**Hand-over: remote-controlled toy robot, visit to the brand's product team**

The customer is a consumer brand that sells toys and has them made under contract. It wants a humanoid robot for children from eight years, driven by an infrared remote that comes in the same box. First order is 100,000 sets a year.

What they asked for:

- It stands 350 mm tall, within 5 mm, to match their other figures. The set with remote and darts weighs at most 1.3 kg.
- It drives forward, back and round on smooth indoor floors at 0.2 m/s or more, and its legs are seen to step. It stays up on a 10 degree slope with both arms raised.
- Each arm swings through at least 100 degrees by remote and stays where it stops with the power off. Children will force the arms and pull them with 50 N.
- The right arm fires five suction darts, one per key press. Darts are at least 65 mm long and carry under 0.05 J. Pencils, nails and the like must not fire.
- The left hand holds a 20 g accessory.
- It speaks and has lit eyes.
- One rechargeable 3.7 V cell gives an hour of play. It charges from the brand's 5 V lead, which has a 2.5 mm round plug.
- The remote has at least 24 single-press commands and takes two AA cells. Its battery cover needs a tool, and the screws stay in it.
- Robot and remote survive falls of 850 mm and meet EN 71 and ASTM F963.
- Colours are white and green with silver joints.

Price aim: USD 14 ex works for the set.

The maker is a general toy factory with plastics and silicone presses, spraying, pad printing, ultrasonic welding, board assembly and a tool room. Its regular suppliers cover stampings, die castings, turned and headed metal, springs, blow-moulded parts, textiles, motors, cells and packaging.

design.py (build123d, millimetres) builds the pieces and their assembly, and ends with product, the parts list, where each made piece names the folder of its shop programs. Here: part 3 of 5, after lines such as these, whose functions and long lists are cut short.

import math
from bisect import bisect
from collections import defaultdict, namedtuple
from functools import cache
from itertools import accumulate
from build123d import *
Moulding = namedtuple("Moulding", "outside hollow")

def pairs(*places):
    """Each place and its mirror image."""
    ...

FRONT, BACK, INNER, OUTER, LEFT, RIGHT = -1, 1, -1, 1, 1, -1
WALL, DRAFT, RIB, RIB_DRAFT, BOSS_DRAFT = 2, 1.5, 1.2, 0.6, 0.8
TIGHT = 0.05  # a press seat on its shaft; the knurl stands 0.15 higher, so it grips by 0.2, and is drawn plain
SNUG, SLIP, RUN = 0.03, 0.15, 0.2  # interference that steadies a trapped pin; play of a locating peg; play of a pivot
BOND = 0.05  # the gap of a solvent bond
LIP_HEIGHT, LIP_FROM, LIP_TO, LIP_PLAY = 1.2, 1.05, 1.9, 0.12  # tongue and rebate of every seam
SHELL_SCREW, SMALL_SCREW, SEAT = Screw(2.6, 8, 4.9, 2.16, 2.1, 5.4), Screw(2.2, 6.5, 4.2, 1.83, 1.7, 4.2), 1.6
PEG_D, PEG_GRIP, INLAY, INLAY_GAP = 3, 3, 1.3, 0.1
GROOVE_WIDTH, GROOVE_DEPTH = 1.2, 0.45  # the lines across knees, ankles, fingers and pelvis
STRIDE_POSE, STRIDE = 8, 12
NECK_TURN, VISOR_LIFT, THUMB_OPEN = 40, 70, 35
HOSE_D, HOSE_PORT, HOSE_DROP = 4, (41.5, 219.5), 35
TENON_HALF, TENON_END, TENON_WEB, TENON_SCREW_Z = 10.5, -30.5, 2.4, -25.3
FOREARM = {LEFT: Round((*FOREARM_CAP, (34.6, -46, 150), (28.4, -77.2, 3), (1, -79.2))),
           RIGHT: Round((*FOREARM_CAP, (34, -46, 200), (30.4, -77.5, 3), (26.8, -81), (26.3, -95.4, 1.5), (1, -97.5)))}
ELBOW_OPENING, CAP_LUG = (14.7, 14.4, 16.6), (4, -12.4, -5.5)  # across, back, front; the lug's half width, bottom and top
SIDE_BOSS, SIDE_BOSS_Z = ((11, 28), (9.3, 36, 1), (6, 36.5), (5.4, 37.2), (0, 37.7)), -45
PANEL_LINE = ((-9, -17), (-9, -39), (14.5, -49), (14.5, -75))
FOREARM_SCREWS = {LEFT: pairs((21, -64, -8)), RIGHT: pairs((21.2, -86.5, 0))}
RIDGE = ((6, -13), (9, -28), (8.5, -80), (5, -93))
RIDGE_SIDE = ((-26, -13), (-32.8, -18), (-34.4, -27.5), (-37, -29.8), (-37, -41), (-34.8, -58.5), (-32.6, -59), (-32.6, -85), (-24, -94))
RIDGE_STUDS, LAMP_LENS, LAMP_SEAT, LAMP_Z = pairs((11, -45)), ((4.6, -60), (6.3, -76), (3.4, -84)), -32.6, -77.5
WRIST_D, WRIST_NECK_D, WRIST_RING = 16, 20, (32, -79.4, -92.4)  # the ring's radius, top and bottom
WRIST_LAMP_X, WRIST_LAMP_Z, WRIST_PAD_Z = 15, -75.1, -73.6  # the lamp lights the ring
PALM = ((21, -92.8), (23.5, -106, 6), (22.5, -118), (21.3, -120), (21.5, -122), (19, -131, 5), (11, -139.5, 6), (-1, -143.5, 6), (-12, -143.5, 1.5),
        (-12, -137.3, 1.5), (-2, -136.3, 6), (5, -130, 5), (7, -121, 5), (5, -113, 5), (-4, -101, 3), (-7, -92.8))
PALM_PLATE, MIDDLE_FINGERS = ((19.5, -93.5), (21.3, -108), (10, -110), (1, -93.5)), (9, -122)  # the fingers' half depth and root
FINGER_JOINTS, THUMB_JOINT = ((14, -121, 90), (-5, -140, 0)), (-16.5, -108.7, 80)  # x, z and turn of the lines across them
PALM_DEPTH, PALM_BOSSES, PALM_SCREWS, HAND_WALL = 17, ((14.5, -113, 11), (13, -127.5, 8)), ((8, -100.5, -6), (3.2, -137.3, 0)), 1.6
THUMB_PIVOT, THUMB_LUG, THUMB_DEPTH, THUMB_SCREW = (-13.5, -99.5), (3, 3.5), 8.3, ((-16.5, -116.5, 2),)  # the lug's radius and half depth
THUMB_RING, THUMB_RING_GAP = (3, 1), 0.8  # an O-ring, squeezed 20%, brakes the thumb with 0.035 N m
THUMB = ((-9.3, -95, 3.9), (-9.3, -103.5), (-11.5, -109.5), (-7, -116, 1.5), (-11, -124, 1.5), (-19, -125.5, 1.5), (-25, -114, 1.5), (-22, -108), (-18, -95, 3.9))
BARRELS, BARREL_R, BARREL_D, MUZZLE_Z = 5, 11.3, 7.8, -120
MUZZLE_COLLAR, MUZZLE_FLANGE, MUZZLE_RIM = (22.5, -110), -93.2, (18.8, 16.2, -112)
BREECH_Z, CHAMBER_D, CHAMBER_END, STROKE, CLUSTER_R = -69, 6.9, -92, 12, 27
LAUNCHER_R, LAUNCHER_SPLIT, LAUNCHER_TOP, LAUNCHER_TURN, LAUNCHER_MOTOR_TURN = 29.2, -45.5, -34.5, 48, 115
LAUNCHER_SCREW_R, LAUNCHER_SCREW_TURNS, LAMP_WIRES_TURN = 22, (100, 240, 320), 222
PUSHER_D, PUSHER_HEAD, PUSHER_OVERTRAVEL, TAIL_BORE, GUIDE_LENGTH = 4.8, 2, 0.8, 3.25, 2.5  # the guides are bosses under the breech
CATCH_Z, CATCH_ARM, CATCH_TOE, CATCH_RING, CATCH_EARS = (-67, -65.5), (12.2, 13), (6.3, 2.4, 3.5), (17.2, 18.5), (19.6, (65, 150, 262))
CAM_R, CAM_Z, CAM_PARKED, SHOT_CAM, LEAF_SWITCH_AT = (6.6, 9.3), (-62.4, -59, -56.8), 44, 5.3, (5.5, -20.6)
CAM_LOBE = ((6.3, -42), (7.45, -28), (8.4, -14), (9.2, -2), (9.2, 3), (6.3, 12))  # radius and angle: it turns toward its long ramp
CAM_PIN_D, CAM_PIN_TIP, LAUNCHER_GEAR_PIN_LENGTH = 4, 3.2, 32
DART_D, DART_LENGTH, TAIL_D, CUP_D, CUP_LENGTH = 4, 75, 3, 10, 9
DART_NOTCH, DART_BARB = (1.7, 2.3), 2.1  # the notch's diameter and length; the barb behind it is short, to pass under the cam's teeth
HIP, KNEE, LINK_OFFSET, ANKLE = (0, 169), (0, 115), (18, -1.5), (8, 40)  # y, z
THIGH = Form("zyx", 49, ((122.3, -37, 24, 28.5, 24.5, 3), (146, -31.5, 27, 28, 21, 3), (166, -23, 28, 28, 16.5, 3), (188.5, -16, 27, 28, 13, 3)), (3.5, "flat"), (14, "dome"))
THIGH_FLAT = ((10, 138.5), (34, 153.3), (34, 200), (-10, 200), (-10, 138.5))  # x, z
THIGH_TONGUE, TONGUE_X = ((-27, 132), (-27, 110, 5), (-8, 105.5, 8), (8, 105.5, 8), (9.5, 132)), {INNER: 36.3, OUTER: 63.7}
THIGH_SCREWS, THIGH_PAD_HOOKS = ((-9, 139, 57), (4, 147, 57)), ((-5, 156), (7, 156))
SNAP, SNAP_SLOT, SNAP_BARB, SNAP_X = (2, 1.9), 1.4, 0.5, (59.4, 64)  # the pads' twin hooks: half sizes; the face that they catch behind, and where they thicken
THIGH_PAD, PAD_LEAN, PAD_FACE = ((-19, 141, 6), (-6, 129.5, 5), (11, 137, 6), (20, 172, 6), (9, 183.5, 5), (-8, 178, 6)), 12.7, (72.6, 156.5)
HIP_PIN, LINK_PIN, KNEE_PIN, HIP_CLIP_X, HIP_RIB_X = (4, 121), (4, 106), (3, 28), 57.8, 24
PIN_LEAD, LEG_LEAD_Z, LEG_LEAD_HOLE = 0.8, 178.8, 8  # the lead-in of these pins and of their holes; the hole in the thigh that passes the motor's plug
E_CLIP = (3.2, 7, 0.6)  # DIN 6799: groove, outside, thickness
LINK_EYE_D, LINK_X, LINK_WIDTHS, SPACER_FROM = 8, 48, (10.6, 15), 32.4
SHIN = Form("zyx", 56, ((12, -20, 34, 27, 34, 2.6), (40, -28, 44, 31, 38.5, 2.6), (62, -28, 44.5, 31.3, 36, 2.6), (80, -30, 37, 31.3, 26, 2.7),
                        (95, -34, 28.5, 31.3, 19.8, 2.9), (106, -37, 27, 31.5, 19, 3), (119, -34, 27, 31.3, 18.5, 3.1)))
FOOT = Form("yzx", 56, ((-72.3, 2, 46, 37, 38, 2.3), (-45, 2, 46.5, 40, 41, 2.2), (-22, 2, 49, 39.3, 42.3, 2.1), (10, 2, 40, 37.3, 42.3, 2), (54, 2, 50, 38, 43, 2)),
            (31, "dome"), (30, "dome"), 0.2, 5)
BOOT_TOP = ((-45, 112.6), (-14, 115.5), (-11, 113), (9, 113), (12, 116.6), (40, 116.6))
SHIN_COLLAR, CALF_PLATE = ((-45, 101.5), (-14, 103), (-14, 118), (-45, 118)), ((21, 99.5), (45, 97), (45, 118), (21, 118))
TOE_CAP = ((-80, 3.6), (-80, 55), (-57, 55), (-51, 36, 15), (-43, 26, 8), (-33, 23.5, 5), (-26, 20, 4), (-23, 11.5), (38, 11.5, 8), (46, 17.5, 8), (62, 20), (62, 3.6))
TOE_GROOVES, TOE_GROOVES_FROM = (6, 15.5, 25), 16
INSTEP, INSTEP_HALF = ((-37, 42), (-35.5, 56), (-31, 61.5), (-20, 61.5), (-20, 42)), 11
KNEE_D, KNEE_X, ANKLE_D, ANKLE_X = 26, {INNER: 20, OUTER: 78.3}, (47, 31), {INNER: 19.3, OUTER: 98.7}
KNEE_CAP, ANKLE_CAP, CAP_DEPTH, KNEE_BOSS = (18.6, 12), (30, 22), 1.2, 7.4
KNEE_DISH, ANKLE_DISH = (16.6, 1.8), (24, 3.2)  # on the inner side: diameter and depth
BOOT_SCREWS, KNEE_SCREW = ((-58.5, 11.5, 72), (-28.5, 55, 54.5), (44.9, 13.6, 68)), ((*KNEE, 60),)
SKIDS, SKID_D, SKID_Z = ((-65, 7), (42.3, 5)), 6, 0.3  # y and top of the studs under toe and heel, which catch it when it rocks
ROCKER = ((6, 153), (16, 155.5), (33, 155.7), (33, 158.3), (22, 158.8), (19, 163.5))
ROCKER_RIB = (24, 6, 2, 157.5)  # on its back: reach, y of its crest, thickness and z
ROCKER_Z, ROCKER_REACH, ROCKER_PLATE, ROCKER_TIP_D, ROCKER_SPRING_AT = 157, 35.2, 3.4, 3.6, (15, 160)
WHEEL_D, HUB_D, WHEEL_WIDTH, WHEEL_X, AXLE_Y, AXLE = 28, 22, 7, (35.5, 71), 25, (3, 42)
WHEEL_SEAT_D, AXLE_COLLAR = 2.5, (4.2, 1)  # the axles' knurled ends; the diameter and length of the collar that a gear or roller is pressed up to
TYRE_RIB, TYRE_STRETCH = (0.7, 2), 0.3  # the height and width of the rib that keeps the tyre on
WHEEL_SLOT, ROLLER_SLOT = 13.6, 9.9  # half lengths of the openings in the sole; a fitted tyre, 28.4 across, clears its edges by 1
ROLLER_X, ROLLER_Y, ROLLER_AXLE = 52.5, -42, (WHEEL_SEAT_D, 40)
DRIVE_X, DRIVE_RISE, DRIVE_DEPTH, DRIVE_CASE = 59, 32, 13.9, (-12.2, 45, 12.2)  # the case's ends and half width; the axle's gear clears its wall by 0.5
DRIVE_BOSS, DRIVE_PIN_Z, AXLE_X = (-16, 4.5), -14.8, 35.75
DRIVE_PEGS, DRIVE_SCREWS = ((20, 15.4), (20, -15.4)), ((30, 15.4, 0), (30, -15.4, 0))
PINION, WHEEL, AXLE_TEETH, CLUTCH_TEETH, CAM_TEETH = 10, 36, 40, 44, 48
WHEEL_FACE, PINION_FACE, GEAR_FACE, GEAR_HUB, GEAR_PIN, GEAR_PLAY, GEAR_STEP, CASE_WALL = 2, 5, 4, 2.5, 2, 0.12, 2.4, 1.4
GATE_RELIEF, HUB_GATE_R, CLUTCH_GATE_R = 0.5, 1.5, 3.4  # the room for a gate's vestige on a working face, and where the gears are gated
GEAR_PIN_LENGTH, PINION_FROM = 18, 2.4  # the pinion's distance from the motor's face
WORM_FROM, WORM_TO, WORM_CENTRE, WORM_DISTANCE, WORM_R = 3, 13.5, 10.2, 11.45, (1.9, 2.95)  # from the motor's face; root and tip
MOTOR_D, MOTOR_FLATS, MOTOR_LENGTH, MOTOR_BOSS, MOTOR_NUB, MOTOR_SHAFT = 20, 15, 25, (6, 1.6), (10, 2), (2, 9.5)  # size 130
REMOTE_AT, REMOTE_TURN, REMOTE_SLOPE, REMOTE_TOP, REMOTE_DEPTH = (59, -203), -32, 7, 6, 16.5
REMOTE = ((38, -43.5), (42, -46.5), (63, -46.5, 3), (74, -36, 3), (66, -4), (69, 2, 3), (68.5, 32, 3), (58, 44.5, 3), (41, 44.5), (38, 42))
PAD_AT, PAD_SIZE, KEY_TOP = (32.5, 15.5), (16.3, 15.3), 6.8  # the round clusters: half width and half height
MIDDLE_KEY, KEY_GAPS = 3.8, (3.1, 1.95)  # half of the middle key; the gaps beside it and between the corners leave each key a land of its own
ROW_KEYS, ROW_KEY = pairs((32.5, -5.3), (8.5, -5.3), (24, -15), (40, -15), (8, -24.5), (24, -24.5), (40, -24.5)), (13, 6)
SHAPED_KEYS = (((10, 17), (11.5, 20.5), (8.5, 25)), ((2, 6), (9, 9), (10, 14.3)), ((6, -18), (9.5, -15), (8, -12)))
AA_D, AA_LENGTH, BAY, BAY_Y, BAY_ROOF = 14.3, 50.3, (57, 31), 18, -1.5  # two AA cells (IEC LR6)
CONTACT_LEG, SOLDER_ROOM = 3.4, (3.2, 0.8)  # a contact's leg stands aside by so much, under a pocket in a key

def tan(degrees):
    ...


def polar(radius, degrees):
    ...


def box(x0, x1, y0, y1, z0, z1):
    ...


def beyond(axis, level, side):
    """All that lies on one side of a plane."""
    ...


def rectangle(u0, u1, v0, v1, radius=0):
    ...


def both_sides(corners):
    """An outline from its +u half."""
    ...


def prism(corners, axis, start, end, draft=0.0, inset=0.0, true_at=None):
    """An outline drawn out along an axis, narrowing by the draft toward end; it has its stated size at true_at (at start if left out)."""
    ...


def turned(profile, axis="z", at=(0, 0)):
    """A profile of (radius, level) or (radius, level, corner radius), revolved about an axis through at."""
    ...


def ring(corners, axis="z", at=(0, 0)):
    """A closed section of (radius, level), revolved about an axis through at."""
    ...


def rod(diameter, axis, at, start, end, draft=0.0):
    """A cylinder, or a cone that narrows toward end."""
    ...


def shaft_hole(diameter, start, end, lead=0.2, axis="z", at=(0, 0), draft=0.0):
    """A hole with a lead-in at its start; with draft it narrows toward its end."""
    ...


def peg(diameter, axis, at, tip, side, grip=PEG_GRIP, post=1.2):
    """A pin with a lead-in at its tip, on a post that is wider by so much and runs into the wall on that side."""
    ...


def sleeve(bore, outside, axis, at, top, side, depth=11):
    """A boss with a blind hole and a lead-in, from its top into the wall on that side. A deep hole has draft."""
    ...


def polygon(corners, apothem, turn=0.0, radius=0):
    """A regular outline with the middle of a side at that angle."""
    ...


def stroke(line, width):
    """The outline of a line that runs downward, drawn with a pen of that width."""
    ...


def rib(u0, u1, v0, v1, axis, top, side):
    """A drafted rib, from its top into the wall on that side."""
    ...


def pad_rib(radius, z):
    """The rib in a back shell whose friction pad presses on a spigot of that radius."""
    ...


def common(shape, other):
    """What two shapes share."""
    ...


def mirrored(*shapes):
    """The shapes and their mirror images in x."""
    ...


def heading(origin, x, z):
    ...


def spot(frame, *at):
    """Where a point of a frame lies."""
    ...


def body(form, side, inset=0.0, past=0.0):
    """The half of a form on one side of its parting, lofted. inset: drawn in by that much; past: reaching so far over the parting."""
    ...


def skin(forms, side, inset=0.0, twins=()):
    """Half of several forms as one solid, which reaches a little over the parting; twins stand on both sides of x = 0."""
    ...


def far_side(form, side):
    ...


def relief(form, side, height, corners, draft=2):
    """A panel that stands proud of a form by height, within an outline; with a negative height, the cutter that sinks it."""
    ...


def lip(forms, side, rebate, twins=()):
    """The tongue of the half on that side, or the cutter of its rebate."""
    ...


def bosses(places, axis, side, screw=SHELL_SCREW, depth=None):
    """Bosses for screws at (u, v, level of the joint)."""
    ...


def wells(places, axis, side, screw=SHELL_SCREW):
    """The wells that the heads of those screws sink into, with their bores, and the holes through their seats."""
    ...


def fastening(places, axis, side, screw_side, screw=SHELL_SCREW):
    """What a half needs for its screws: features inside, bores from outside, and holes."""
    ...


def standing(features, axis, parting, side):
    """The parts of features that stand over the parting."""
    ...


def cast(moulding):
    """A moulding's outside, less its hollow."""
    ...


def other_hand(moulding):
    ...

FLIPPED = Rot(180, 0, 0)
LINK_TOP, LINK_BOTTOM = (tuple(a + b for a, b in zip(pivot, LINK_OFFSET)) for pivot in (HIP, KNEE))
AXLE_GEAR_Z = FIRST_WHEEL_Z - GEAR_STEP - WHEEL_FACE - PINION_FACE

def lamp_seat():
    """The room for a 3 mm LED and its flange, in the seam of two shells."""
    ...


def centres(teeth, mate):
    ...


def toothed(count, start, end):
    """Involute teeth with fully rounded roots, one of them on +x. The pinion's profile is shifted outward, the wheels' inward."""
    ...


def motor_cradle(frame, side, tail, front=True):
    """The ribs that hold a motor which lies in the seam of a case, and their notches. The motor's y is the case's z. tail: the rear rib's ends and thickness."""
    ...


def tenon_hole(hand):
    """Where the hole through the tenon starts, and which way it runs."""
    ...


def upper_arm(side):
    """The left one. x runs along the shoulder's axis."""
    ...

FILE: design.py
def drilled(moulding, hand):
    """An upper arm's front, with the hole that is drilled through its tenon."""
    start, along = map(Vector, tenon_hole(hand))
    with BuildPart() as piece:
        add(cast(moulding))
        add(Solid.make_cylinder((SHELL_SCREW.d + 0.3) / 2, TENON_WEB + 2, Plane(start - along, z_dir=along)), mode=Mode.SUBTRACT)
    return piece.part


def make_left_upper_arm_front():
    return drilled(upper_arm(FRONT), LEFT)


def make_left_upper_arm_back():
    return cast(upper_arm(BACK))


def make_right_upper_arm_front():
    return drilled(other_hand(upper_arm(FRONT)), RIGHT)


def make_right_upper_arm_back():
    return cast(other_hand(upper_arm(BACK)))


def ridge(inset):
    """The rib on the launcher's arm that carries the lamp."""
    side_view = [*((y + inset, z) for y, z in RIDGE_SIDE), (-15, RIDGE_SIDE[-1][1]), (-15, RIDGE_SIDE[0][1])]
    return common(prism(both_sides(RIDGE), "y", -16, -40, 4, inset, true_at=-33), prism(side_view, "x", -15, 15))


@cache
def forearm(hand, side):
    form = FOREARM[hand]
    inside, bores, holes = fastening(FOREARM_SCREWS[hand], "y", side, BACK)
    elbow = (0, TENON_SCREW_Z)
    if side == FRONT:
        ribs = [rib(-14, 14, TENON_SCREW_Z - RIB / 2, TENON_SCREW_Z + RIB / 2, "y", 0, side), rib(-RIB / 2, RIB / 2, TENON_SCREW_Z - 6, TENON_SCREW_Z + 9, "y", 0, side)]
        inside += bosses([(*elbow, 0)], "y", side) + [each.cut(rod(4, "y", elbow, 1, -14)) for each in ribs]
    elif hand == RIGHT:  # on the left, the screw's head lies inside the shell
        inside, bores, holes = (a + b for a, b in zip((inside, bores, holes), wells([(*elbow, TENON_WEB)], "y", side)))
    across, back, front = ELBOW_OPENING
    opening = [(hand * across, back, 13), (-hand * across, back, 13), (-hand * (across + 2), -front, 9), (hand * across, -front, 13)]
    holes += [prism(opening, "z", -9, 5), rod(HOSE_D + 0.1, "x", (0, SIDE_BOSS_Z), hand * 33, hand * 40)]
    raised = [prism(rectangle(-CAP_LUG[0], CAP_LUG[0], *CAP_LUG[1:]), "y", side * 24.8, side * 27.8, 5), *mirrored(turned(SIDE_BOSS, "x", (0, SIDE_BOSS_Z)))]
    raised += mirrored(prism(rectangle(24.8, 28, *CAP_LUG[1:]), "y", -side, side * CAP_LUG[0], 3))
    rooms = mirrored(turned([(9, 26), (7.4, 34.6), (0, 35.6)], "x", (0, SIDE_BOSS_Z)))
    if side == BACK:
        bores += [relief(form, side, -0.3, stroke([(-hand * x, z) for x, z in PANEL_LINE], 1.1), 0)]
    if hand == LEFT:
        inside += [rib(WRIST_LAMP_X - RIB / 2, WRIST_LAMP_X + RIB / 2, -77, WRIST_LAMP_Z + 1.8, "y", 0, side), *[pad_rib(WRIST_NECK_D / 2, WRIST_PAD_Z)] * (side == BACK)]
        holes += [rod(WRIST_D + RUN, "z", (0, 0), -82, -74), Pos(WRIST_LAMP_X, 0, WRIST_LAMP_Z) * FLIPPED * lamp_seat()]
        holes += [box(-9, WRIST_LAMP_X + 3, 0, 2, -82, -74)] * (side == FRONT)
    else:
        under, over = BREECH_Z - 2.25, LAUNCHER_TOP + 0.25
        inside += [rib(-35, 35, low, low + RIB, "y", 0, side).cut(rod(2 * r, "z", (0, 0), low - 2, low + 4)) for low, r in ((under - RIB, 24.8), (over, 24))]
        inside += [rib(-35, 35, -68, -68 + RIB, "y", 0, side).cut(launcher_body(-1))]
        inside += [rib(-12, 12, MUZZLE_FLANGE + 1.7, MUZZLE_FLANGE + 1.7 + RIB, "y", side * (MUZZLE_COLLAR[0] - 1.4), side)]
        holes += [rod(2 * MUZZLE_COLLAR[0] + 0.3, "z", (0, 0), -100, -92.5)]
        if side == FRONT:
            raised += [ridge(0), *(turned([(4.2, -27), (3.4, -33, 2), (0, -33.4)], "y", at) for at in RIDGE_STUDS)]
            raised += mirrored(relief(form, side, 1, rectangle(RIDGE_STUDS[0][0], 20, SIDE_BOSS_Z - 0.8, SIDE_BOSS_Z + 0.8), 0.6))
            rooms += [ridge(WALL)]
            inside += [rod(6, "y", (0, LAMP_Z), LAMP_SEAT + 4.3, -40, -1)]
            holes += [rod(3 + BOND, "y", (0, LAMP_Z), LAMP_SEAT + 5, LAMP_SEAT - 1)]
        else:
            inside += [rib(-0.9, 0.9, under - 0.5, BREECH_Z - 0.3, "y", CLUSTER_R - 1.9, side)]
    with BuildPart() as outside:
        add([body(form, side), *raised])
        add(far_side(form, side), mode=Mode.SUBTRACT)
        add(standing(inside, "y", 0, side) + (lip((form,), side, False) if side == FRONT else []))
        add(bores, mode=Mode.SUBTRACT)
    with BuildPart() as hollow:
        add([body(form, side, WALL), *rooms])
        add([far_side(form, side), *inside], mode=Mode.SUBTRACT)
        add(holes)
        add(lip((form,), side, True) if side == BACK else mirrored(box(26, 34, 0, 2, SIDE_BOSS_Z - 8, SIDE_BOSS_Z + 8)))
    return Moulding(outside.part, hollow.part)


def make_left_forearm_front():
    return cast(forearm(LEFT, FRONT))


def make_left_forearm_back():
    return cast(forearm(LEFT, BACK))


def make_right_forearm_front():
    return cast(forearm(RIGHT, FRONT))


def make_right_forearm_back():
    return cast(forearm(RIGHT, BACK))


def make_lamp_lens():
    with BuildPart() as piece:
        add(prism(both_sides(LAMP_LENS), "y", LAMP_SEAT, LAMP_SEAT - 2.2, 15))
    return piece.part


@cache
def wrist_ring():
    r, top, bottom = WRIST_RING
    bore = WRIST_NECK_D / 2 + 0.15
    with BuildPart() as outside:
        add(turned([(r - 2.6, top), (r - 0.6, top - 1.5), (r, top - 4), (r - 0.2, bottom, 6)]))
    with BuildPart() as hollow:
        add(ring([(bore + 1.7, top), (r - 3.8, top), (r - 4, bottom + 1.8, 2.5), (bore + 2, bottom + 1.8)]))
        add(rod(2 * bore + 0.4, "z", (0, 0), top, bottom, BOSS_DRAFT))
    return Moulding(outside.part, hollow.part)


def make_wrist_ring():
    return cast(wrist_ring())


def thumb_lug(side, depth, grown=0.0, draft=0.0):
    """The eye of the palm that the thumb turns on, about the thumb's pivot."""
    r = THUMB_LUG[0] + grown
    return prism([(-r, -r, r - 0.05), (11, -r), (11, r), (-r, r, r - 0.05)], "y", -side, side * depth, draft, true_at=0)


def knuckle(diameter, at, face, side):
    """A moulded joint cap."""
    r = diameter / 2
    return turned([(r, face - side * 0.5), (r - 0.3, face + side * 1.4), (r * 0.62, face + side * 1.4), (r * 0.54, face + side), (r * 0.46, face + side * 1.6),
                   (0, face + side * 1.8)], "y", at)


def joint_line(x, z, turn, face, side):
    return Pos(x, 0, z) * Rot(0, turn, 0) * box(-GROOVE_WIDTH / 2, GROOVE_WIDTH / 2, side * (face - GROOVE_DEPTH), side * (face + 0.2), -9, 9)

@cache
def palm(side):
    """Wrist, palm and four fingers."""
    inside, bores, holes = fastening(PALM_SCREWS, "y", side, BACK, SMALL_SCREW._replace(boss=5.8))
    bores += [joint_line(*line, PALM_DEPTH, side) for line in FINGER_JOINTS]
    neck, groove, top = WRIST_NECK_D / 2, WRIST_D / 2, PALM[0][1]
    fingers = common(prism(PALM, "y", -side, side * MIDDLE_FINGERS[0], DRAFT, -0.6, 0), beyond("z", MIDDLE_FINGERS[1], -1))
    with BuildPart() as outside:
        add([prism(PALM, "y", -side, side * PALM_DEPTH, DRAFT, true_at=0), fingers, prism(PALM_PLATE, "y", side * (PALM_DEPTH - 1), side * (PALM_DEPTH + 1), 20)])
        add([knuckle(diameter, at, side * PALM_DEPTH, side) for *at, diameter in PALM_BOSSES])
        add(turned([(0, top - 1.4), (neck, top - 0.9), (neck, -78.9), (groove, -78.85), (groove, -76.35), (neck, -76.3), (neck, -71), (0, -70.5)]))
        add(Pos(THUMB_PIVOT[0], 0, THUMB_PIVOT[1]) * thumb_lug(side, THUMB_LUG[1], draft=RIB_DRAFT))
        add(beyond("y", 0, -side), mode=Mode.SUBTRACT)
        add(standing(inside, "y", 0, side))
        add(bores, mode=Mode.SUBTRACT)
    with BuildPart() as hollow:
        add(prism(PALM, "y", 0, side * (PALM_DEPTH - HAND_WALL), DRAFT, HAND_WALL))
        add(turned([(0, top + 0.3), (neck - 2, top + 0.8), (neck - 2, -81), (groove - 1.8, -80), (groove - 1.8, -74.6), (neck - 2, -74.4), (neck - 2, -70)]))
        add([beyond("y", 0, -side), *inside], mode=Mode.SUBTRACT)
        add([*holes, rod(PEG_D + RUN + 0.05, "y", THUMB_PIVOT, 0, side * (THUMB_LUG[1] + 1), RIB_DRAFT)])
    return Moulding(outside.part, hollow.part)


def make_palm_front():
    return cast(palm(FRONT))


def make_palm_back():
    return cast(palm(BACK))


@cache
def thumb(side):
    """Its fork squeezes the O-ring on the palm's eye, and meets the eye's neck at both ends of its swing."""
    inside, bores, holes = fastening(THUMB_SCREW, "y", side, BACK, SMALL_SCREW)
    pivot, gap = Pos(THUMB_PIVOT[0], 0, THUMB_PIVOT[1]), THUMB_LUG[1] + (THUMB_RING_GAP if side == BACK else 0.02)
    bores += [rod(3.4, "y", THUMB_PIVOT, side * (gap + HAND_WALL), side * 12, -BOSS_DRAFT), joint_line(*THUMB_JOINT, THUMB_DEPTH, side)]
    with BuildPart() as outside:
        add([prism(THUMB, "y", 0, side * THUMB_DEPTH, DRAFT), knuckle(7, THUMB_PIVOT, side * THUMB_DEPTH, side), *standing(inside, "y", 0, side)])
        add(bores, mode=Mode.SUBTRACT)
    with BuildPart() as hollow:
        add(prism(THUMB, "y", 0, side * (THUMB_DEPTH - HAND_WALL), DRAFT, HAND_WALL))
        add([*inside, rod(6.4, "y", THUMB_PIVOT, side * gap, side * 9)], mode=Mode.SUBTRACT)
        add([pivot * thumb_lug(side, gap, 0.06), pivot * Rot(0, -THUMB_OPEN, 0) * thumb_lug(side, gap, 0.07), *holes])
        add(peg(PEG_D, "y", THUMB_PIVOT, side * 0.6, side, 2, 0), mode=Mode.SUBTRACT)
    return Moulding(outside.part, hollow.part)


def make_thumb_front():
    return cast(thumb(FRONT))


def make_thumb_back():
    return cast(thumb(BACK))


# ================================================================ launcher, in the right forearm's frame
# A dart's tail passes through its pusher and the breech; its shoulder cocks the pusher, and a finger of the catch ring drops into its notch.
# A rod that is thinner than the tail cocks nothing, and a thicker one is never caught. A cam lifts one finger after the other.
# A spring takes 4.7 N to cock and gives 0.03 J; the dart leaves at 6 m/s with 0.016 J.
TAIL_LENGTH = CATCH_Z[1] + DART_BARB - (CHAMBER_END + STROKE - PUSHER_OVERTRAVEL)
BARREL_TURNS = tuple(90 + 360 * k / BARRELS for k in range(BARRELS))
BARREL_AT = tuple(polar(BARREL_R, turn) for turn in BARREL_TURNS)
LAUNCHER_FRAME = Rot(0, 0, LAUNCHER_TURN)
LAUNCHER_GEAR_AT = polar(centres(CAM_TEETH, PINION), LAUNCHER_TURN)
LAUNCHER_MOTOR = Pos(*LAUNCHER_GEAR_AT, LAUNCHER_SPLIT) * Rot(0, 0, LAUNCHER_TURN + LAUNCHER_MOTOR_TURN - 90) * heading((-WORM_CENTRE, WORM_DISTANCE, 0), (0, 1, 0), (1, 0, 0))
LAUNCHER_SCREWS = tuple((*polar(LAUNCHER_SCREW_R, LAUNCHER_TURN + turn), LAUNCHER_SPLIT) for turn in LAUNCHER_SCREW_TURNS)
CATCH_PEGS = tuple(polar(CATCH_EARS[0], LAUNCHER_TURN + turn) for turn in CATCH_EARS[1])
LAMP_WIRES = polar(LAUNCHER_SCREW_R, LAUNCHER_TURN + LAMP_WIRES_TURN)
LEAF_SWITCH_Z, LEAF_SWITCH_EYE = CAM_Z[1] - 0.4, 2


def launcher_body(side):
    return rod(2 * LAUNCHER_R, "z", (0, 0), LAUNCHER_SPLIT, LAUNCHER_TOP if side > 0 else BREECH_Z, 2)


@cache
def launcher_case(side):
    """The tub (side -1), whose floor is the breech, or the lid (side 1)."""
    inside, bores, holes = fastening(LAUNCHER_SCREWS, "z", side, 1, SMALL_SCREW)
    ribs, notches = motor_cradle(LAUNCHER_MOTOR, side, (-6.5, 12, RIB), side > 0)
    holes += [*notches, rod(HOSE_D, "x", (0, LAUNCHER_SPLIT), -26, -31)]
    raised = []
    if side > 0:
        inside += [sleeve(GEAR_PIN + GEAR_PLAY, 4.2, "z", LAUNCHER_GEAR_AT, LAUNCHER_SPLIT + WHEEL_FACE / 2 + GEAR_HUB + GEAR_PLAY, side, 5.6)]
    else:
        floor = CATCH_Z[0]
        inside += [peg(2 - GEAR_PLAY, "z", at, CATCH_Z[1] + 1.2, side, 2.8, 0) for at in CATCH_PEGS]
        inside += bosses([(*spot(LAUNCHER_FRAME, *LEAF_SWITCH_AT, 0)[:2], LEAF_SWITCH_Z)], "z", side, SMALL_SCREW)
        guide = BREECH_Z - GUIDE_LENGTH  # its bore is longer than the notch, so the tail leads the barb back into it
        raised = [rod(7.4, "z", (0, 0), floor - 1, BREECH_Z - 2, 1), *(rod(PUSHER_D + 0.1, "z", at, floor - 1, guide, BOSS_DRAFT) for at in BARREL_AT)]
        bores += [rod(SMALL_SCREW.pilot + 0.05, "z", at, BREECH_Z, BREECH_Z + 5.5, BOSS_DRAFT) for *at, _ in LAUNCHER_SCREWS]
        bores += [shaft_hole(TAIL_BORE, guide, BREECH_Z, at=at) for at in BARREL_AT]
        holes += [shaft_hole(TAIL_BORE, floor, BREECH_Z, at=at) for at in BARREL_AT]
        holes += [shaft_hole(CAM_PIN_TIP - TIGHT, floor + 0.05, BREECH_Z - 4), rod(GEAR_PIN + GEAR_PLAY, "z", LAUNCHER_GEAR_AT, floor + 0.1, BREECH_Z - 1),
                  rod(3, "z", LAMP_WIRES, floor + 0.1, BREECH_Z - 1)]
    with BuildPart() as outside:
        add([launcher_body(side), *raised])
        add(bores, mode=Mode.SUBTRACT)
    with BuildPart() as hollow:
        add(rod(2 * (LAUNCHER_R - CASE_WALL), "z", (0, 0), LAUNCHER_SPLIT, LAUNCHER_TOP - CASE_WALL if side > 0 else CATCH_Z[0], 2))
        add(inside + ribs, mode=Mode.SUBTRACT)
        add(holes)
    return Moulding(outside.part, hollow.part)


def make_launcher_case():
    return cast(launcher_case(-1))


def make_launcher_lid():
    return cast(launcher_case(1))


@cache
def barrel_cluster():
    face, r = BREECH_Z - 2, BARREL_D / 2
    with BuildPart() as outside:
        add(rod(2 * CLUSTER_R, "z", (0, 0), BREECH_Z, face))
        add([turned([(r + 1.3, face), (r + 1, CHAMBER_END - 1.5), (r + 0.35, CHAMBER_END - 2), (r, MUZZLE_Z, 0.5)], "z", at) for at in BARREL_AT])
        add([rod(DART_D + 1.4, "z", at, MUZZLE_Z, MUZZLE_Z + 0.7, 40) for at in BARREL_AT], mode=Mode.SUBTRACT)
    with BuildPart() as hollow:
        add([turned([(CHAMBER_D / 2 + 0.3, BREECH_Z), (CHAMBER_D / 2, CHAMBER_END), (DART_D / 2 + 0.5, CHAMBER_END), (DART_D / 2 + 0.12, MUZZLE_Z)], "z", at) for at in BARREL_AT])
        add([rod(diameter, "z", at[:2], BREECH_Z, face) for diameter, at in ((7.7, (0, 0)), (3, LAMP_WIRES), *((SMALL_SCREW.d + 0.3, at) for at in LAUNCHER_SCREWS))])
        add(box(-1.1, 1.1, CLUSTER_R - 2.1, CLUSTER_R + 1, BREECH_Z, face))
    return Moulding(outside.part, hollow.part)


def make_barrel_cluster():
    return cast(barrel_cluster())


@cache
def muzzle_collar():
    (r, end), flange = MUZZLE_COLLAR, MUZZLE_FLANGE
    with BuildPart() as outside:
        add(turned([(r + 1.4, flange + 1.5), (r + 1.4, flange), (r, flange), (r - 0.3, -101, 20), (r - 2.4, end, 1.5)]))
    with BuildPart() as hollow:
        add(turned([(r - 1.6, flange + 1.5), (r - 1.9, -101, 18), (r - 3.8, end + 1.6)]))
        add([rod(BARREL_D + 0.7, "z", at, end + 2, end) for at in BARREL_AT])
    return Moulding(outside.part, hollow.part)


def make_muzzle_collar():
    return cast(muzzle_collar())


def make_muzzle_rim():
    outer, inner, end = MUZZLE_RIM
    with BuildPart() as piece:
        add(ring([(inner, MUZZLE_COLLAR[1]), (outer, MUZZLE_COLLAR[1]), (outer - 0.2, end, 0.6), (inner + 0.2, end, 0.6)]))
    return piece.part


def make_pusher():
    """A sleeve round the dart's tail, which ends its stroke on the guide. z = 0 is the face that the dart's shoulder bears on.
    A flat on its head keeps the gate off the barrel's wall."""
    head, r, length = CHAMBER_D / 2 - 0.15, PUSHER_D / 2, BREECH_Z - GUIDE_LENGTH - CHAMBER_END - STROKE
    with BuildPart() as piece:
        add(turned([(head, 0), (head, PUSHER_HEAD), (r + 0.05, PUSHER_HEAD), (r - 0.05, length)]))
        add([shaft_hole(TAIL_BORE + 0.15, 0, length, 0.1, draft=RIB_DRAFT), beyond("x", head - GATE_RELIEF, 1)], mode=Mode.SUBTRACT)
    return piece.part


def make_catch_ring():
    """Five fingers: each lies 0.6 under a dart's barb, and ends in a toe by which the cam draws it back 1.1, at a strain of 1.1%."""
    (inner, outer), (reach, near, far) = CATCH_ARM, CATCH_TOE
    root = -math.sqrt((CATCH_RING[0] + 0.3) ** 2 - inner ** 2)
    finger = prism([(inner, root), (outer, root), (outer, far, 0.5), (reach, far, 0.5), (reach, near, 0.5), (inner, near, 0.5)], "z", *CATCH_Z)
    with BuildPart() as piece:
        add(ring(rectangle(*CATCH_RING, *CATCH_Z)))
        add([Rot(0, 0, turn) * finger for turn in BARREL_TURNS])
        add([rod(4.4, "z", at, *CATCH_Z) for at in CATCH_PEGS])
        add([rod(2, "z", at, *CATCH_Z) for at in CATCH_PEGS], mode=Mode.SUBTRACT)
    return piece.part


def make_cam_wheel():
    """The lobe trips the catches, and the flange over it keeps their ring on its pegs; the five corners above the teeth close the leaf switch once a shot."""
    low, flange, (base, lobe) = CATCH_Z[0] + GEAR_PLAY, CATCH_Z[1] + 0.3, CAM_R
    with BuildPart() as piece:
        add([toothed(CAM_TEETH, *CAM_Z[:2]), prism(polygon(BARRELS, SHOT_CAM, 0, 1), "z", *CAM_Z[1:]), rod(2 * lobe, "z", (0, 0), CAM_Z[0], flange),
             rod(2 * base, "z", (0, 0), flange, low)])
        add(prism([(*polar(r + 0.07, CAM_PARKED + turn), 0.5 * (r > base)) for r, turn in CAM_LOBE], "z", flange, low))
        add([shaft_hole(CAM_PIN_D + GEAR_PLAY, CAM_Z[2], CAM_Z[1]), rod(CAM_PIN_D + GEAR_PLAY, "z", (0, 0), CAM_Z[1], low, -RIB_DRAFT)], mode=Mode.SUBTRACT)
        add([ring([(3.5, low), (5.4, low), (5.2, CAM_Z[0] + 1), (3.7, CAM_Z[0] + 1)]),
             ring([(7, CAM_Z[1]), (9.8, CAM_Z[1]), (9.6, CAM_Z[0] + 1.4), (7.2, CAM_Z[0] + 1.4)])], mode=Mode.SUBTRACT)
    return piece.part


def make_launcher_gear():
    """Worm wheel, shank and pinion. z = 0 is the wheel's face on the side of the hub."""
    shank = LAUNCHER_SPLIT + WHEEL_FACE / 2 - CAM_Z[1] - 0.4
    with BuildPart() as piece:
        add([toothed(WHEEL, 0, WHEEL_FACE), rod(6.6, "z", (0, 0), WHEEL_FACE, shank, BOSS_DRAFT), toothed(PINION, shank, shank + GEAR_FACE), rod(4.4, "z", (0, 0), 0, -GEAR_HUB)])
        add([rod(2.6, "z", (0, 0), -GEAR_HUB, shank - 1, BOSS_DRAFT), rod(GEAR_PIN - TIGHT, "z", (0, 0), shank - 1, shank + GEAR_FACE)], mode=Mode.SUBTRACT)
    return piece.part


def make_leaf_switch():
    """Its block and its second blade. It closes after 0.35 of the cam's 0.95, and is set by turning it on its screw."""
    x, y = LEAF_SWITCH_AT
    with BuildPart() as piece:
        add([box(x - 2.6, x + 2.6, y - 2.6, y + 3.4, LEAF_SWITCH_Z, LEAF_SWITCH_Z + LEAF_SWITCH_EYE), box(x - 2.6, x + 2.6, y + 2.3, y + 3.4, LEAF_SWITCH_Z, CAM_Z[2])])
        add(box(SHOT_CAM + 0.5, SHOT_CAM + 0.7, y + 3, -3, CAM_Z[1] + 0.3, CAM_Z[2] - 0.1))
        add(rod(SMALL_SCREW.d + 0.2, "z", (x, y), LEAF_SWITCH_Z, LEAF_SWITCH_Z + 3), mode=Mode.SUBTRACT)
    return piece.part


def make_switch_leaf():
    with BuildPart() as piece:
        add(box(SHOT_CAM + 0.05, SHOT_CAM + 0.25, LEAF_SWITCH_AT[1] + 3.4, 3, CAM_Z[1] + 0.3, CAM_Z[2] - 0.1))
    return piece.part


def make_dart_shaft():
    """z = 0 is the end of its tail. The cup is moulded over the other end."""
    shoulder, r, tail, neck, notch = DART_LENGTH - CUP_LENGTH, DART_D / 2, TAIL_D / 2, DART_NOTCH[0] / 2, DART_BARB + DART_NOTCH[1]
    with BuildPart() as piece:
        add(turned([(0.6, 0), (tail, DART_BARB - 0.3), (tail, DART_BARB), (neck, DART_BARB), (neck, notch - 0.3), (tail, notch), (tail, TAIL_LENGTH), (r, TAIL_LENGTH),
                    (r, shoulder), (1.1, shoulder), (1.1, shoulder + 2), (1.6, shoulder + 2), (1.2, shoulder + 4)]))
    return piece.part


def make_dart_cup():
    """z = 0 is the shaft's shoulder."""
    r = CUP_D / 2
    with BuildPart() as piece:
        add(turned([(2.6, 0), (2.8, 5), (r, CUP_LENGTH - 0.7), (r, CUP_LENGTH), (r - 0.4, CUP_LENGTH), (2, 6.2, 2), (0, 6)]))
        add(dart_insert(), mode=Mode.SUBTRACT)
    return piece.part


def dart_insert():
    return Pos(0, 0, CUP_LENGTH - DART_LENGTH) * make_dart_shaft()


# ================================================================ legs: the left one; the right one is its mirror image
# Thigh and link make a parallelogram, so the boot stays level. The wheels in the boots swing the legs; a rocker in the pelvis makes them swing opposite ways.
SINK = (HIP[1] - KNEE[1]) * (1 - math.cos(math.radians(STRIDE_POSE)))
AXLE_AT, ROLLER_AT = (AXLE_Y, WHEEL_D / 2 - SINK), (ROLLER_Y, HUB_D / 2 - SINK)
DRIVE_GEARS = (centres(AXLE_TEETH, PINION) + centres(WHEEL, PINION), centres(AXLE_TEETH, PINION))  # the first and the second, from the axle
DRIVE_MOTOR = Pos(DRIVE_GEARS[0] + centres(WHEEL, PINION), 0, CASE_WALL) * Rot(0, 0, 90) * Rot(180, 0, 0)


def drive_frame(hand):
    """A wheel drive in its boot: z runs outward along the axle, x toward the motor."""
    ahead, up = polar(1, DRIVE_RISE)
    return heading((hand * DRIVE_X, *AXLE_AT), (0, -ahead, up), (hand, 0, 0))


def funnel(at, start, grown):
    """It leads a pair of the pad's hooks through the thigh."""
    (y, z), (wide, high) = at, SNAP
    return prism(rectangle(y - wide, y + wide, z - high, z + high), "x", start, 76, -8, -grown, SNAP_X[0])


@cache
def thigh(side):
    inside, bores, holes = fastening(THIGH_SCREWS, "x", side, INNER)
    flank, parting, swing = TONGUE_X[side], THIGH.parting, LINK_OFFSET[0] * math.sin(math.radians(STRIDE))
    notch = lambda grown: rod(KNEE_D + 1.2 + 2 * grown, "x", KNEE, flank - side * grown, flank + side * 25, -1)
    stop = LINK_EYE_D / 2 + swing + 0.1  # the window's edges meet the spacer on the link's pin
    bores += [notch(0)]
    holes += [prism(rectangle(LINK_TOP[0] - 6.5, 35, LINK_TOP[1] - stop, LINK_TOP[1] + stop), "x", parting - side * 2, 25 if side == INNER else 54, RIB_DRAFT,
                    true_at=35 if side == INNER else parting),
              prism(rectangle(12, 35, 115, 131), "x", parting - side * 2, LINK_X + side * (LINK_WIDTHS[1] / 2 + 0.6), 1),
              rod(5, "z", (parting, -16), 100, 112), rod(8.75 if side == INNER else 7.85, "x", KNEE, flank - side * 3, flank + side)]
    if side == INNER:
        face = THIGH_FLAT[1][0]
        cuts = [prism(THIGH_FLAT, "y", -50, 50), prism(THIGH_FLAT, "y", -50, 50, inset=-WALL)]
        raised = [rod(9, "x", HIP, face + 0.5, face - 0.8)]
        inside += [rod(7.4, "x", HIP, face + 5, face, -1)]
        slot = rectangle(-ROCKER_TIP_D / 2 - 0.1, ROCKER_TIP_D / 2 + 0.1, ROCKER_Z - 2.4, ROCKER_Z + 2.4)
        holes += [rod(HIP_PIN[0] + 0.25, "x", HIP, face + 5.1, face - 1, BOSS_DRAFT), rod(LEG_LEAD_HOLE, "x", (0, LEG_LEAD_Z), face + 3, face - 1),
                  prism(slot, "x", face - 1, face + 3)]
        bores += [rod(HIP_PIN[0] + 2 * PIN_LEAD + 0.3, "x", HIP, face - 0.8, face + 0.2, 45), prism(slot, "x", face - 0.1, face + 0.8, 45, true_at=face + 0.7)]
    else:
        cuts, raised = [], []
        seat, r = HIP_CLIP_X - 0.3, E_CLIP[1] / 2 + 0.6
        pocket = rectangle(HIP[0] - r, HIP[0] + r + 7, HIP[1] - r, HIP[1] + r, r - 0.1)  # the clip slides in from its end
        inside += [prism(pocket, "x", seat - WALL, 80, -1, -1.6), *(funnel(at, SNAP_X[0], 1.3) for at in THIGH_PAD_HOOKS)]
        bores += [prism(pocket, "x", seat, 80, -1), *(funnel(at, SNAP_X[0] - 0.1, 0.05) for at in THIGH_PAD_HOOKS)]
        holes += [shaft_hole(HIP_PIN[0] + RUN, seat - WALL, seat + 0.3, 0.4, "x", HIP)]
    with BuildPart() as outside:
        add([skin((THIGH,), side), prism(THIGH_TONGUE, "x", parting - side, flank, 1)])
        add([far_side(THIGH, side), *cuts[:1]], mode=Mode.SUBTRACT)
        add(raised + standing(inside, "x", parting, side) + (lip((THIGH,), side, False) if side == OUTER else []))
        add(bores, mode=Mode.SUBTRACT)
    with BuildPart() as hollow:
        add(skin((THIGH,), side, WALL))
        add([notch(WALL), *cuts[1:]], mode=Mode.SUBTRACT)
        add(prism(THIGH_TONGUE, "x", parting - side * 2, flank - side * (WALL + 0.1), 1, WALL))
        add(inside + ([far_side(THIGH, side)] if side == INNER else []), mode=Mode.SUBTRACT)
        add(holes + (lip((THIGH,), side, True) if side == INNER else []))
    return Moulding(outside.part, hollow.part)


PAD_PARTING = 56


def hooks(y, z):
    """Two hooks back to back. They bend by 1.2%, and their 60 degree backs let go when a blade lifts the pad with 40 N."""
    (wide, high), (catch, step), slot = SNAP, SNAP_X, SNAP_SLOT / 2
    tip, back = catch - 2.2, catch - SNAP_BARB * tan(30)
    side_view = [(tip, slot + 0.1), (tip, high - 0.3), (back - 0.3, high + SNAP_BARB), (back, high + SNAP_BARB), (catch, high), (step, high),
                 (step, high + SNAP_BARB + 0.02), (80, high + SNAP_BARB + 0.25), (80, slot - 0.2)]
    drafted = prism(rectangle(y - wide, y + wide, z - 5, z + 5), "x", 81, tip - 1, RIB_DRAFT, true_at=catch)
    return [common(prism([(x, z + side * v) for x, v in side_view], "y", y - 4, y + 4), drafted) for side in (1, -1)]


def hook_slide(hand):
    """The fork that forms the hooks' backs."""
    (first, z), (last, _) = THIGH_PAD_HOOKS
    fork = box(SNAP_X[0] - SNAP_BARB * tan(30), SNAP_X[1], first - 4, 90, z - 5, z + 5).cut(box(50, 70, first - 5, last + 4, z - SNAP[1], z + SNAP[1]))
    fork = fork.cut(*(prism([(x, z + side * v) for x, v in ((SNAP_X[0], 0), (SNAP_X[0], SNAP[1]), (SNAP_X[0] - tan(30), SNAP[1] + 1), (SNAP_X[0] - 1, 0))], "y",
                            first - 5, last + 4) for side in (1, -1)))
    return fork if hand == LEFT else fork.mirror(Plane.YZ)


@cache
def thigh_pad():
    """A green cap that snaps on over the clip of the hip pin."""
    face = lambda inset: Pos(PAD_FACE[0] - inset, 0, PAD_FACE[1]) * Rot(0, -PAD_LEAN, 0) * beyond("x", 0, 1)
    with BuildPart() as outside:
        add(prism(THIGH_PAD, "x", PAD_PARTING, 82, 7, true_at=64))
        add(face(0), mode=Mode.SUBTRACT)
        add(prism(THIGH_PAD, "x", 60, 82, 0, 4.5).cut(Pos(PAD_FACE[0] - 0.4, 0, PAD_FACE[1]) * Rot(0, -PAD_LEAN, 0) * beyond("x", 0, -1)), mode=Mode.SUBTRACT)
    with BuildPart() as hollow:
        add(prism(THIGH_PAD, "x", PAD_PARTING - 1, 82, 7, 1.6, 64))
        add(face(1.9), mode=Mode.SUBTRACT)
        add(body(THIGH, OUTER, -INLAY_GAP, 1))
        add([hook for at in THIGH_PAD_HOOKS for hook in hooks(*at)], mode=Mode.SUBTRACT)
    return Moulding(outside.part, hollow.part)


def make_leg_link():
    """z runs along its pins; its upper eye is the origin, and its lower eye lies toward -y."""
    length, r = math.dist(LINK_TOP, LINK_BOTTOM), LINK_EYE_D / 2
    with BuildPart() as piece:
        for side in (1, -1):
            add([rod(LINK_EYE_D, "z", (0, y), 0, side * width / 2, 1) for y, width in zip((0, -length), LINK_WIDTHS)])
            add(prism(rectangle(1 - r, r - 1, -length, 0), "z", 0, side * 1.2))
            add([prism(rectangle(r - 2.6, r - 0.6, y, y + side_length), "z", 0, side * (width / 2 - 0.6), 1)
                 for y, side_length, width in ((-length + 2, 15, LINK_WIDTHS[1]), (-length + 16, length - 18, LINK_WIDTHS[0]))])
            add([rod(pin[0] + SLIP, "z", (0, y), 0, side * 8, -BOSS_DRAFT) for y, pin in ((0, LINK_PIN), (-length, KNEE_PIN))], mode=Mode.SUBTRACT)
            add([rod(pin[0] + 2 * PIN_LEAD + 0.3, "z", (0, y), side * width / 2, side * (width / 2 - 1.4), 40)
                 for y, pin, width in zip((0, -length), (LINK_PIN, KNEE_PIN), LINK_WIDTHS)], mode=Mode.SUBTRACT)
    return piece.part


@cache
def link_spacer():
    length = LINK_X - LINK_WIDTHS[0] / 2 - 0.2 - SPACER_FROM
    return Moulding(rod(LINK_EYE_D + 0.05, "z", (0, 0), 0, length, BOSS_DRAFT), rod(LINK_PIN[0] + 0.4, "z", (0, 0), 0, length, BOSS_DRAFT))


def make_link_spacer():
    return cast(link_spacer())


def make_rocker():
    """Its ball ends lie in the thighs. Two springs centre it: at full stride they give the hips 144 N mm, against 77 N mm of the weight.
    A rib on its back keeps it straight under the springs, so that the legs stand upright."""
    tip, back, (reach, crest, thick, z) = (0, ROCKER_Z), ROCKER_PLATE / 2, ROCKER_RIB
    with BuildPart() as piece:
        add(prism(both_sides(ROCKER), "y", -back, back))
        add(common(prism(both_sides([(reach, back), (0, crest)]), "z", z - thick, z + thick),
                   prism(rectangle(-reach - 1, reach + 1, z - thick / 2, z + thick / 2), "y", back, crest + 1, BOSS_DRAFT)))
        add(turned([(1.2, 150.4), (1.5, 150.8), (1.5, 165.8), (1.2, 166.2)]))
        add(mirrored(rod(2.4, "x", tip, 32, ROCKER_REACH), Solid.make_sphere(ROCKER_TIP_D / 2).moved(Pos(ROCKER_REACH, *tip) * Rot(0, 90, 0) * Rot(0, 0, 30)),
                     turned([(1.9, 0), (1.9, -ROCKER_PLATE / 2 - 1), (1.5, -ROCKER_PLATE / 2 - 2.5)], "y", ROCKER_SPRING_AT)))
    return piece.part


def ankle(side, inset):
    """The cone that carries the ankle's cap."""
    face = ANKLE_X[side] - side * inset
    return turned([(ANKLE_D[0] / 2 + 0.5 - inset, face - side * 19), (ANKLE_D[0] / 2 - inset, face - side * 8.2), (ANKLE_D[1] / 2 + 0.8 - inset / 2, face)], "x", ANKLE)


def scored(boss, core, z):
    """A round boss with a level line across it, as deep as its core."""
    return boss.cut(box(0, 120, -60, 60, z - GROOVE_WIDTH / 2, z + GROOVE_WIDTH / 2).cut(core))


@cache
def boot(side):
    """Shin and foot in one shell."""
    forms, parting = (FOOT, SHIN), FOOT.parting
    inside, bores, holes = fastening(BOOT_SCREWS + KNEE_SCREW * (side == INNER), "x", side, INNER)
    gusset = lambda y, z, top: rib(y - RIB / 2, y + RIB / 2, 3, z - 2.2, "x", top, side)
    face, shoulder = KNEE_X[side], TONGUE_X[side] + side * 0.2
    knee = lambda inset: rod(KNEE_D - 2 * inset, "x", KNEE, face - side * inset, parting - side * inset, -BOSS_DRAFT)
    instep = lambda inset: prism(INSTEP, "x", parting - side * 0.3, parting + side * (INSTEP_HALF - inset), 3, inset)
    raised = [relief(FOOT, side, 0.8, TOE_CAP), relief(SHIN, side, 0.8, SHIN_COLLAR), relief(SHIN, side, 0.9, CALF_PLATE), instep(0)]
    raised += [scored(knee(0), knee(GROOVE_DEPTH), KNEE[1]), scored(ankle(side, 0), ankle(side, GROOVE_DEPTH), ANKLE[1])]
    raised += [turned([(0, SKID_Z), (SKID_D / 2 - 0.6, SKID_Z + 0.1, 1.2), (SKID_D / 2, top), (0, top + 0.2)], "z", (parting, y)) for y, top in SKIDS]
    inside += [sleeve(KNEE_PIN[0] + 0.05, 5.6, "x", LINK_BOTTOM, LINK_X + side * (LINK_WIDTHS[1] / 2 + 0.2), side, (KNEE_PIN[1] - LINK_WIDTHS[1]) / 2 - 0.05),
               sleeve(ROLLER_AXLE[0] + RUN, 6, "x", ROLLER_AT, bearing := parting + side * (ROLLER_AXLE[1] / 2 - 5), side, 5.2), gusset(*ROLLER_AT, bearing + side)]
    seats = sorted((spot(drive_frame(LEFT), *at, 0)[1:] for at in DRIVE_PEGS), key=lambda at: at[1])
    inside += [*(sleeve(PEG_D + SLIP, 5.6, "x", at, DRIVE_X + side * (CASE_WALL + 0.05), side, 9) for at in seats), gusset(*seats[0], parting + side * 6)]
    holes += [prism(rectangle(y - half, y + half, -2, 9), "x", parting - side * 2, reach, 1, true_at=reach) for y, half, reach in
              ((AXLE_Y, WHEEL_SLOT, (WHEEL_X[0] - 0.8, WHEEL_X[1] + WHEEL_WIDTH + 0.8)[side > 0]), (ROLLER_Y, ROLLER_SLOT, parting + side * (WHEEL_WIDTH / 2 + 0.7)))]
    bores += [box(parting + side * (x - 1.3), parting + side * (x + 1.3), -80, -54 + x / 6, TOE_GROOVES_FROM, 37 - x / 2.5).cut(body(FOOT, side, -0.12, 1.5)) for x in TOE_GROOVES]
    if side == OUTER:
        end, *at = spot(drive_frame(LEFT) * DRIVE_MOTOR, 0, 0, -MOTOR_LENGTH - MOTOR_NUB[1] - 0.3)
        inside += [sleeve(4, 6.4, "x", at, end, side, 6)]  # it keeps the motor in its cup
        inside += [sleeve(SHELL_SCREW.pilot + 0.05, KNEE_BOSS, "x", KNEE, KNEE_SCREW[0][2], side, face - WALL - KNEE_SCREW[0][2])]  # with the well that it meets, the knee's pivot
        bores += [ring(rectangle(cap[1] / 2 + BOND / 2, cap[0] / 2 + 0.25, x - CAP_DEPTH / 2, x + 1), "x", at) for cap, x,
                  at in ((KNEE_CAP, face, KNEE), (ANKLE_CAP, ANKLE_X[side], ANKLE))]
    else:
        for (diameter, depth), x, at in ((KNEE_DISH, face, KNEE), (ANKLE_DISH, ANKLE_X[side], ANKLE)):
            bores += [rod(diameter + 1, "x", at, x - 0.5, x + depth, 45)]
            inside += [rod(diameter + 1, "x", at, x + 1.5, x + depth + WALL, 40)]
    with BuildPart() as outside:
        add(skin(forms, side))
        add(raised)
        add(far_side(FOOT, side), mode=Mode.SUBTRACT)
        add(standing(inside, "x", parting, side) + [each.cut(prism(INSTEP, "x", parting - 2, parting + 2, 0, WALL)) for each in lip(forms, side, False) if side == OUTER])
        add(bores, mode=Mode.SUBTRACT)
    with BuildPart() as hollow:
        add([skin(forms, side, WALL), ankle(side, WALL), instep(WALL)])
        add(far_side(FOOT, side), mode=Mode.SUBTRACT)
        add(prism([*BOOT_TOP, (40, 135), (-45, 135)], "x", parting - side * 3, parting + side * 40, -RIB_DRAFT,
                  true_at=parting).cut(rod(KNEE_D + 0.3, "x", KNEE, shoulder, face + side)))
        add(common(rod(KNEE_D + 1, "x", KNEE, shoulder, face), beyond("z", BOOT_TOP[2][1] + 0.5, 1)), mode=Mode.SUBTRACT)
        add(rod(KNEE_D - 2 * WALL, "x", KNEE, face - side * WALL, shoulder - side, -BOSS_DRAFT))
        add(inside, mode=Mode.SUBTRACT)
        add(holes + (lip(forms, side, True) if side == INNER else []))
    return Moulding(outside.part, hollow.part)


def toe_slide(hand, side):
    """The side core that forms the grooves in the toe."""
    core = box(FOOT.parting + side * 2, FOOT.parting + side * 28, -120, -54 + TOE_GROOVES[-1] / 6 + 0.5, TOE_GROOVES_FROM - 0.5, 36).cut(boot(side).outside)
    return core if hand == LEFT else core.mirror(Plane.YZ)


def cap(outer, inner):
    inner += 2 * BOND
    with BuildPart() as piece:
        add(ring([(inner / 2, 0), (outer / 2, 0), (outer / 2, CAP_DEPTH, 0.4), (inner / 2, CAP_DEPTH, 0.4)]))
        add(box(-outer, outer, -GROOVE_WIDTH / 2, GROOVE_WIDTH / 2, CAP_DEPTH - GROOVE_DEPTH, CAP_DEPTH), mode=Mode.SUBTRACT)
    return piece.part


def make_knee_cap():
    return cap(*KNEE_CAP)


def make_ankle_cap():
    return cap(*ANKLE_CAP)


def make_left_thigh_inner():
    return cast(thigh(INNER))


def make_left_thigh_outer():
    return cast(thigh(OUTER))


def make_right_thigh_inner():
    return cast(other_hand(thigh(INNER)))


def make_right_thigh_outer():
    return cast(other_hand(thigh(OUTER)))


def make_left_thigh_pad():
    return cast(thigh_pad())


def make_right_thigh_pad():
    return cast(other_hand(thigh_pad()))


def make_left_boot_inner():
    return cast(boot(INNER))


def make_left_boot_outer():
    return cast(boot(OUTER))


def make_right_boot_inner():
    return cast(other_hand(boot(INNER)))


def make_right_boot_outer():
    return cast(other_hand(boot(OUTER)))

@cache
def drive_case(side):
    """The tub (side -1) or the lid (side 1) of a wheel drive; the gear pins lie in blind seats between them, and the motor in the lid's cup."""
    start, end, half = DRIVE_CASE
    shape = [(start, -half, half - 0.1), (end, -half, 5), (end, half, 5), (start, half, half - 0.1)]
    ears = [prism(rectangle(min(a, b) - 3.2, max(a, b) + 3.2, y - math.copysign(4, y), y + math.copysign(3, y), 1), "z", 0, side * CASE_WALL) for (a, y),
            (b, *_) in zip(DRIVE_PEGS, DRIVE_SCREWS)]
    raised = [rod(PEG_D, "z", at, 0, side * (CASE_WALL + PEG_GRIP), 1) for at in DRIVE_PEGS]
    raised += [rod(5, "z", (x, 0), side * 0.5, DRIVE_BOSS[side > 0], 1) for x in DRIVE_GEARS]
    if side > 0:
        collar, hubs = AXLE_GEAR_Z + GEAR_FACE + AXLE_COLLAR[1] + GEAR_PLAY, (0, GEAR_PLAY - GEAR_STEP - 0.1)
        motor = lambda grown, low, high, draft=0: DRIVE_MOTOR * common(rod(MOTOR_D + 2 * grown, "z", (0, 0), -low, -high, -draft),
                                                                         prism(rectangle(-15, 15, -MOTOR_FLATS / 2 - grown, MOTOR_FLATS / 2 + grown), "z", -low, -high, -draft))
        raised += [motor(1.75, 0, 11, -1), rod(5.2, "z", (0, 0), 0.1, collar, 1), rod(4.2, "z", (DRIVE_GEARS[1], 0), 0.1, hubs[1], 1)]
        raised += [prism(shape, "z", 0, -LIP_HEIGHT, 12, RIB + LIP_PLAY).cut(prism(shape, "z", 0, -LIP_HEIGHT, 0, 2 * RIB))]  # the lip that finds the tub
        with BuildPart() as outside:
            add([prism(shape, "z", 0, CASE_WALL), *ears, *raised])
            add([motor(-TIGHT / 2, 0, 3), motor(0.05, 3, 12, 1), rod(AXLE[0] + RUN, "z", (0, 0), collar + 3, 2, -BOSS_DRAFT)], mode=Mode.SUBTRACT)
        with BuildPart() as hollow:
            add([shaft_hole(GEAR_PIN + 0.03, hub, DRIVE_PIN_Z + GEAR_PIN_LENGTH + 0.3, 0.4, at=(x, 0)) for x, hub in zip(DRIVE_GEARS, hubs)])
            add([DRIVE_MOTOR * rod(MOTOR_BOSS[0] + SLIP, "z", (0, 0), -0.1, 2), shaft_hole(AXLE[0] + RUN, collar, collar + 3)])
            add([rod(SMALL_SCREW.d + 0.3, "z", at, -1, 2) for *at, _ in DRIVE_SCREWS])
        return Moulding(outside.part, hollow.part)
    floor = AXLE_GEAR_Z - GEAR_PLAY
    with BuildPart() as outside:
        add([prism(shape, "z", 0, -DRIVE_DEPTH, RIB_DRAFT), *ears, *raised, rod(6, "z", (0, 0), -0.5, DRIVE_BOSS[0], 1),
             *(rod(SMALL_SCREW.boss + 0.4, "z", at, 0, -6.5, 1) for *at, _ in DRIVE_SCREWS)])
    with BuildPart() as hollow:
        add(prism(shape, "z", 0, floor, RIB_DRAFT, RIB))
        add(rod(4.2, "z", (DRIVE_GEARS[0], 0), floor + GEAR_STEP, floor - 1), mode=Mode.SUBTRACT)
        add([shaft_hole(GEAR_PIN - SNUG, seat, DRIVE_PIN_Z, at=(x, 0)) for x, seat in zip(DRIVE_GEARS, (floor + GEAR_STEP, floor))])
        add(shaft_hole(AXLE[0] + RUN + 0.06, floor, DRIVE_BOSS[0] - 0.1, draft=RIB_DRAFT))
        add([rod(SMALL_SCREW.pilot + 0.05, "z", at, 0, -7, RIB_DRAFT) for *at, _ in DRIVE_SCREWS])
    return Moulding(outside.part, hollow.part)


def make_drive_case():
    return cast(drive_case(-1))


def make_drive_lid():
    return cast(drive_case(1))


def make_wheel():
    """With a tyre it drives; bare, it is the roller under the toe. z = 0 is its middle."""
    r, half, crest = HUB_D / 2 - TYRE_RIB[0], WHEEL_WIDTH / 2, TYRE_RIB[1] / 2
    with BuildPart() as piece:
        add(turned([(r - 0.15, -half), (r, -crest - 0.4), (HUB_D / 2, -crest), (HUB_D / 2, crest), (r, crest + 0.4), (r - 0.15, half)]))
        add([ring([(3, side * half), (r - 1.8, side * half), (r - 1.9, side * 0.8), (3.1, side * 0.8)]) for side in (1, -1)], mode=Mode.SUBTRACT)
        add([shaft_hole(WHEEL_SEAT_D - TIGHT, side * half, 0, 0.1) for side in (1, -1)], mode=Mode.SUBTRACT)
    return piece.part


def make_tyre():
    """It is stretched 3% over the wheel, whose rib lies in its groove."""
    half, groove, crest = WHEEL_WIDTH / 2, HUB_D / 2 - TYRE_STRETCH, TYRE_RIB[1] / 2
    bore = groove - TYRE_RIB[0]
    with BuildPart() as piece:
        add(ring([(bore, -half), (WHEEL_D / 2, -half, 1), (WHEEL_D / 2, half, 1), (bore, half), (bore, crest + 0.4), (groove, crest), (groove, -crest), (bore, -crest - 0.4)]))
    return piece.part


# ================================================================ remote
def back_plane(inset):
    """All that lies behind the remote's sloping back, or behind a plane so far inside it."""
    return Pos(0, 0, inset - REMOTE_DEPTH) * Rot(-REMOTE_SLOPE, 0, 0) * beyond("z", 0, -1)


CELLS_Y = tuple(BAY_Y + side * (AA_D / 2 + 0.3) for side in (-1, 1))
CELLS_Z, CONTACT_X = BAY_ROOF - AA_D / 2 - 0.2, BAY[0] / 2 - 0.3
CONTACT_LEGS = tuple((side * CONTACT_X, y + row * CONTACT_LEG) for y, row in zip(CELLS_Y, (-1, 1)) for side in (-1, 1))
IR_LAMP_Y = REMOTE[-1][1] - WALL - 0.9


def key_shapes():
    """The outline of each key."""
    (wide, high), inner, gap = PAD_SIZE, MIDDLE_KEY + KEY_GAPS[0], KEY_GAPS[1]
    quarter = [(inner, inner - gap), (inner, gap - inner), (0.77 * wide, gap - 0.77 * wide, 1), (wide, -4.5, 4), (wide, 4.5, 4), (0.77 * wide, 0.77 * wide - gap, 1)]
    cluster = [rectangle(-MIDDLE_KEY, MIDDLE_KEY, -MIDDLE_KEY, MIDDLE_KEY, 1.5)]
    cluster += [[(a * u - b * v, (b * u + a * v) * high / wide, *r) for u, v, *r in quarter] for a, b in ((1, 0), (0, 1), (-1, 0), (0, -1))]
    keys = [[(x + u, y + v, *r) for u, v, *r in key] for x, y in pairs(PAD_AT) for key in cluster]
    keys += [rectangle(x - ROW_KEY[0] / 2, x + ROW_KEY[0] / 2, y - ROW_KEY[1] / 2, y + ROW_KEY[1] / 2, 1) for x, y in ROW_KEYS]
    return keys + [both_sides(key) for key in SHAPED_KEYS]


KEYS = key_shapes()
KEY_CENTRES = tuple(tuple(round((min(c[k] for c in key) + max(c[k] for c in key)) / 2, 1) for k in (0, 1)) for key in KEYS)
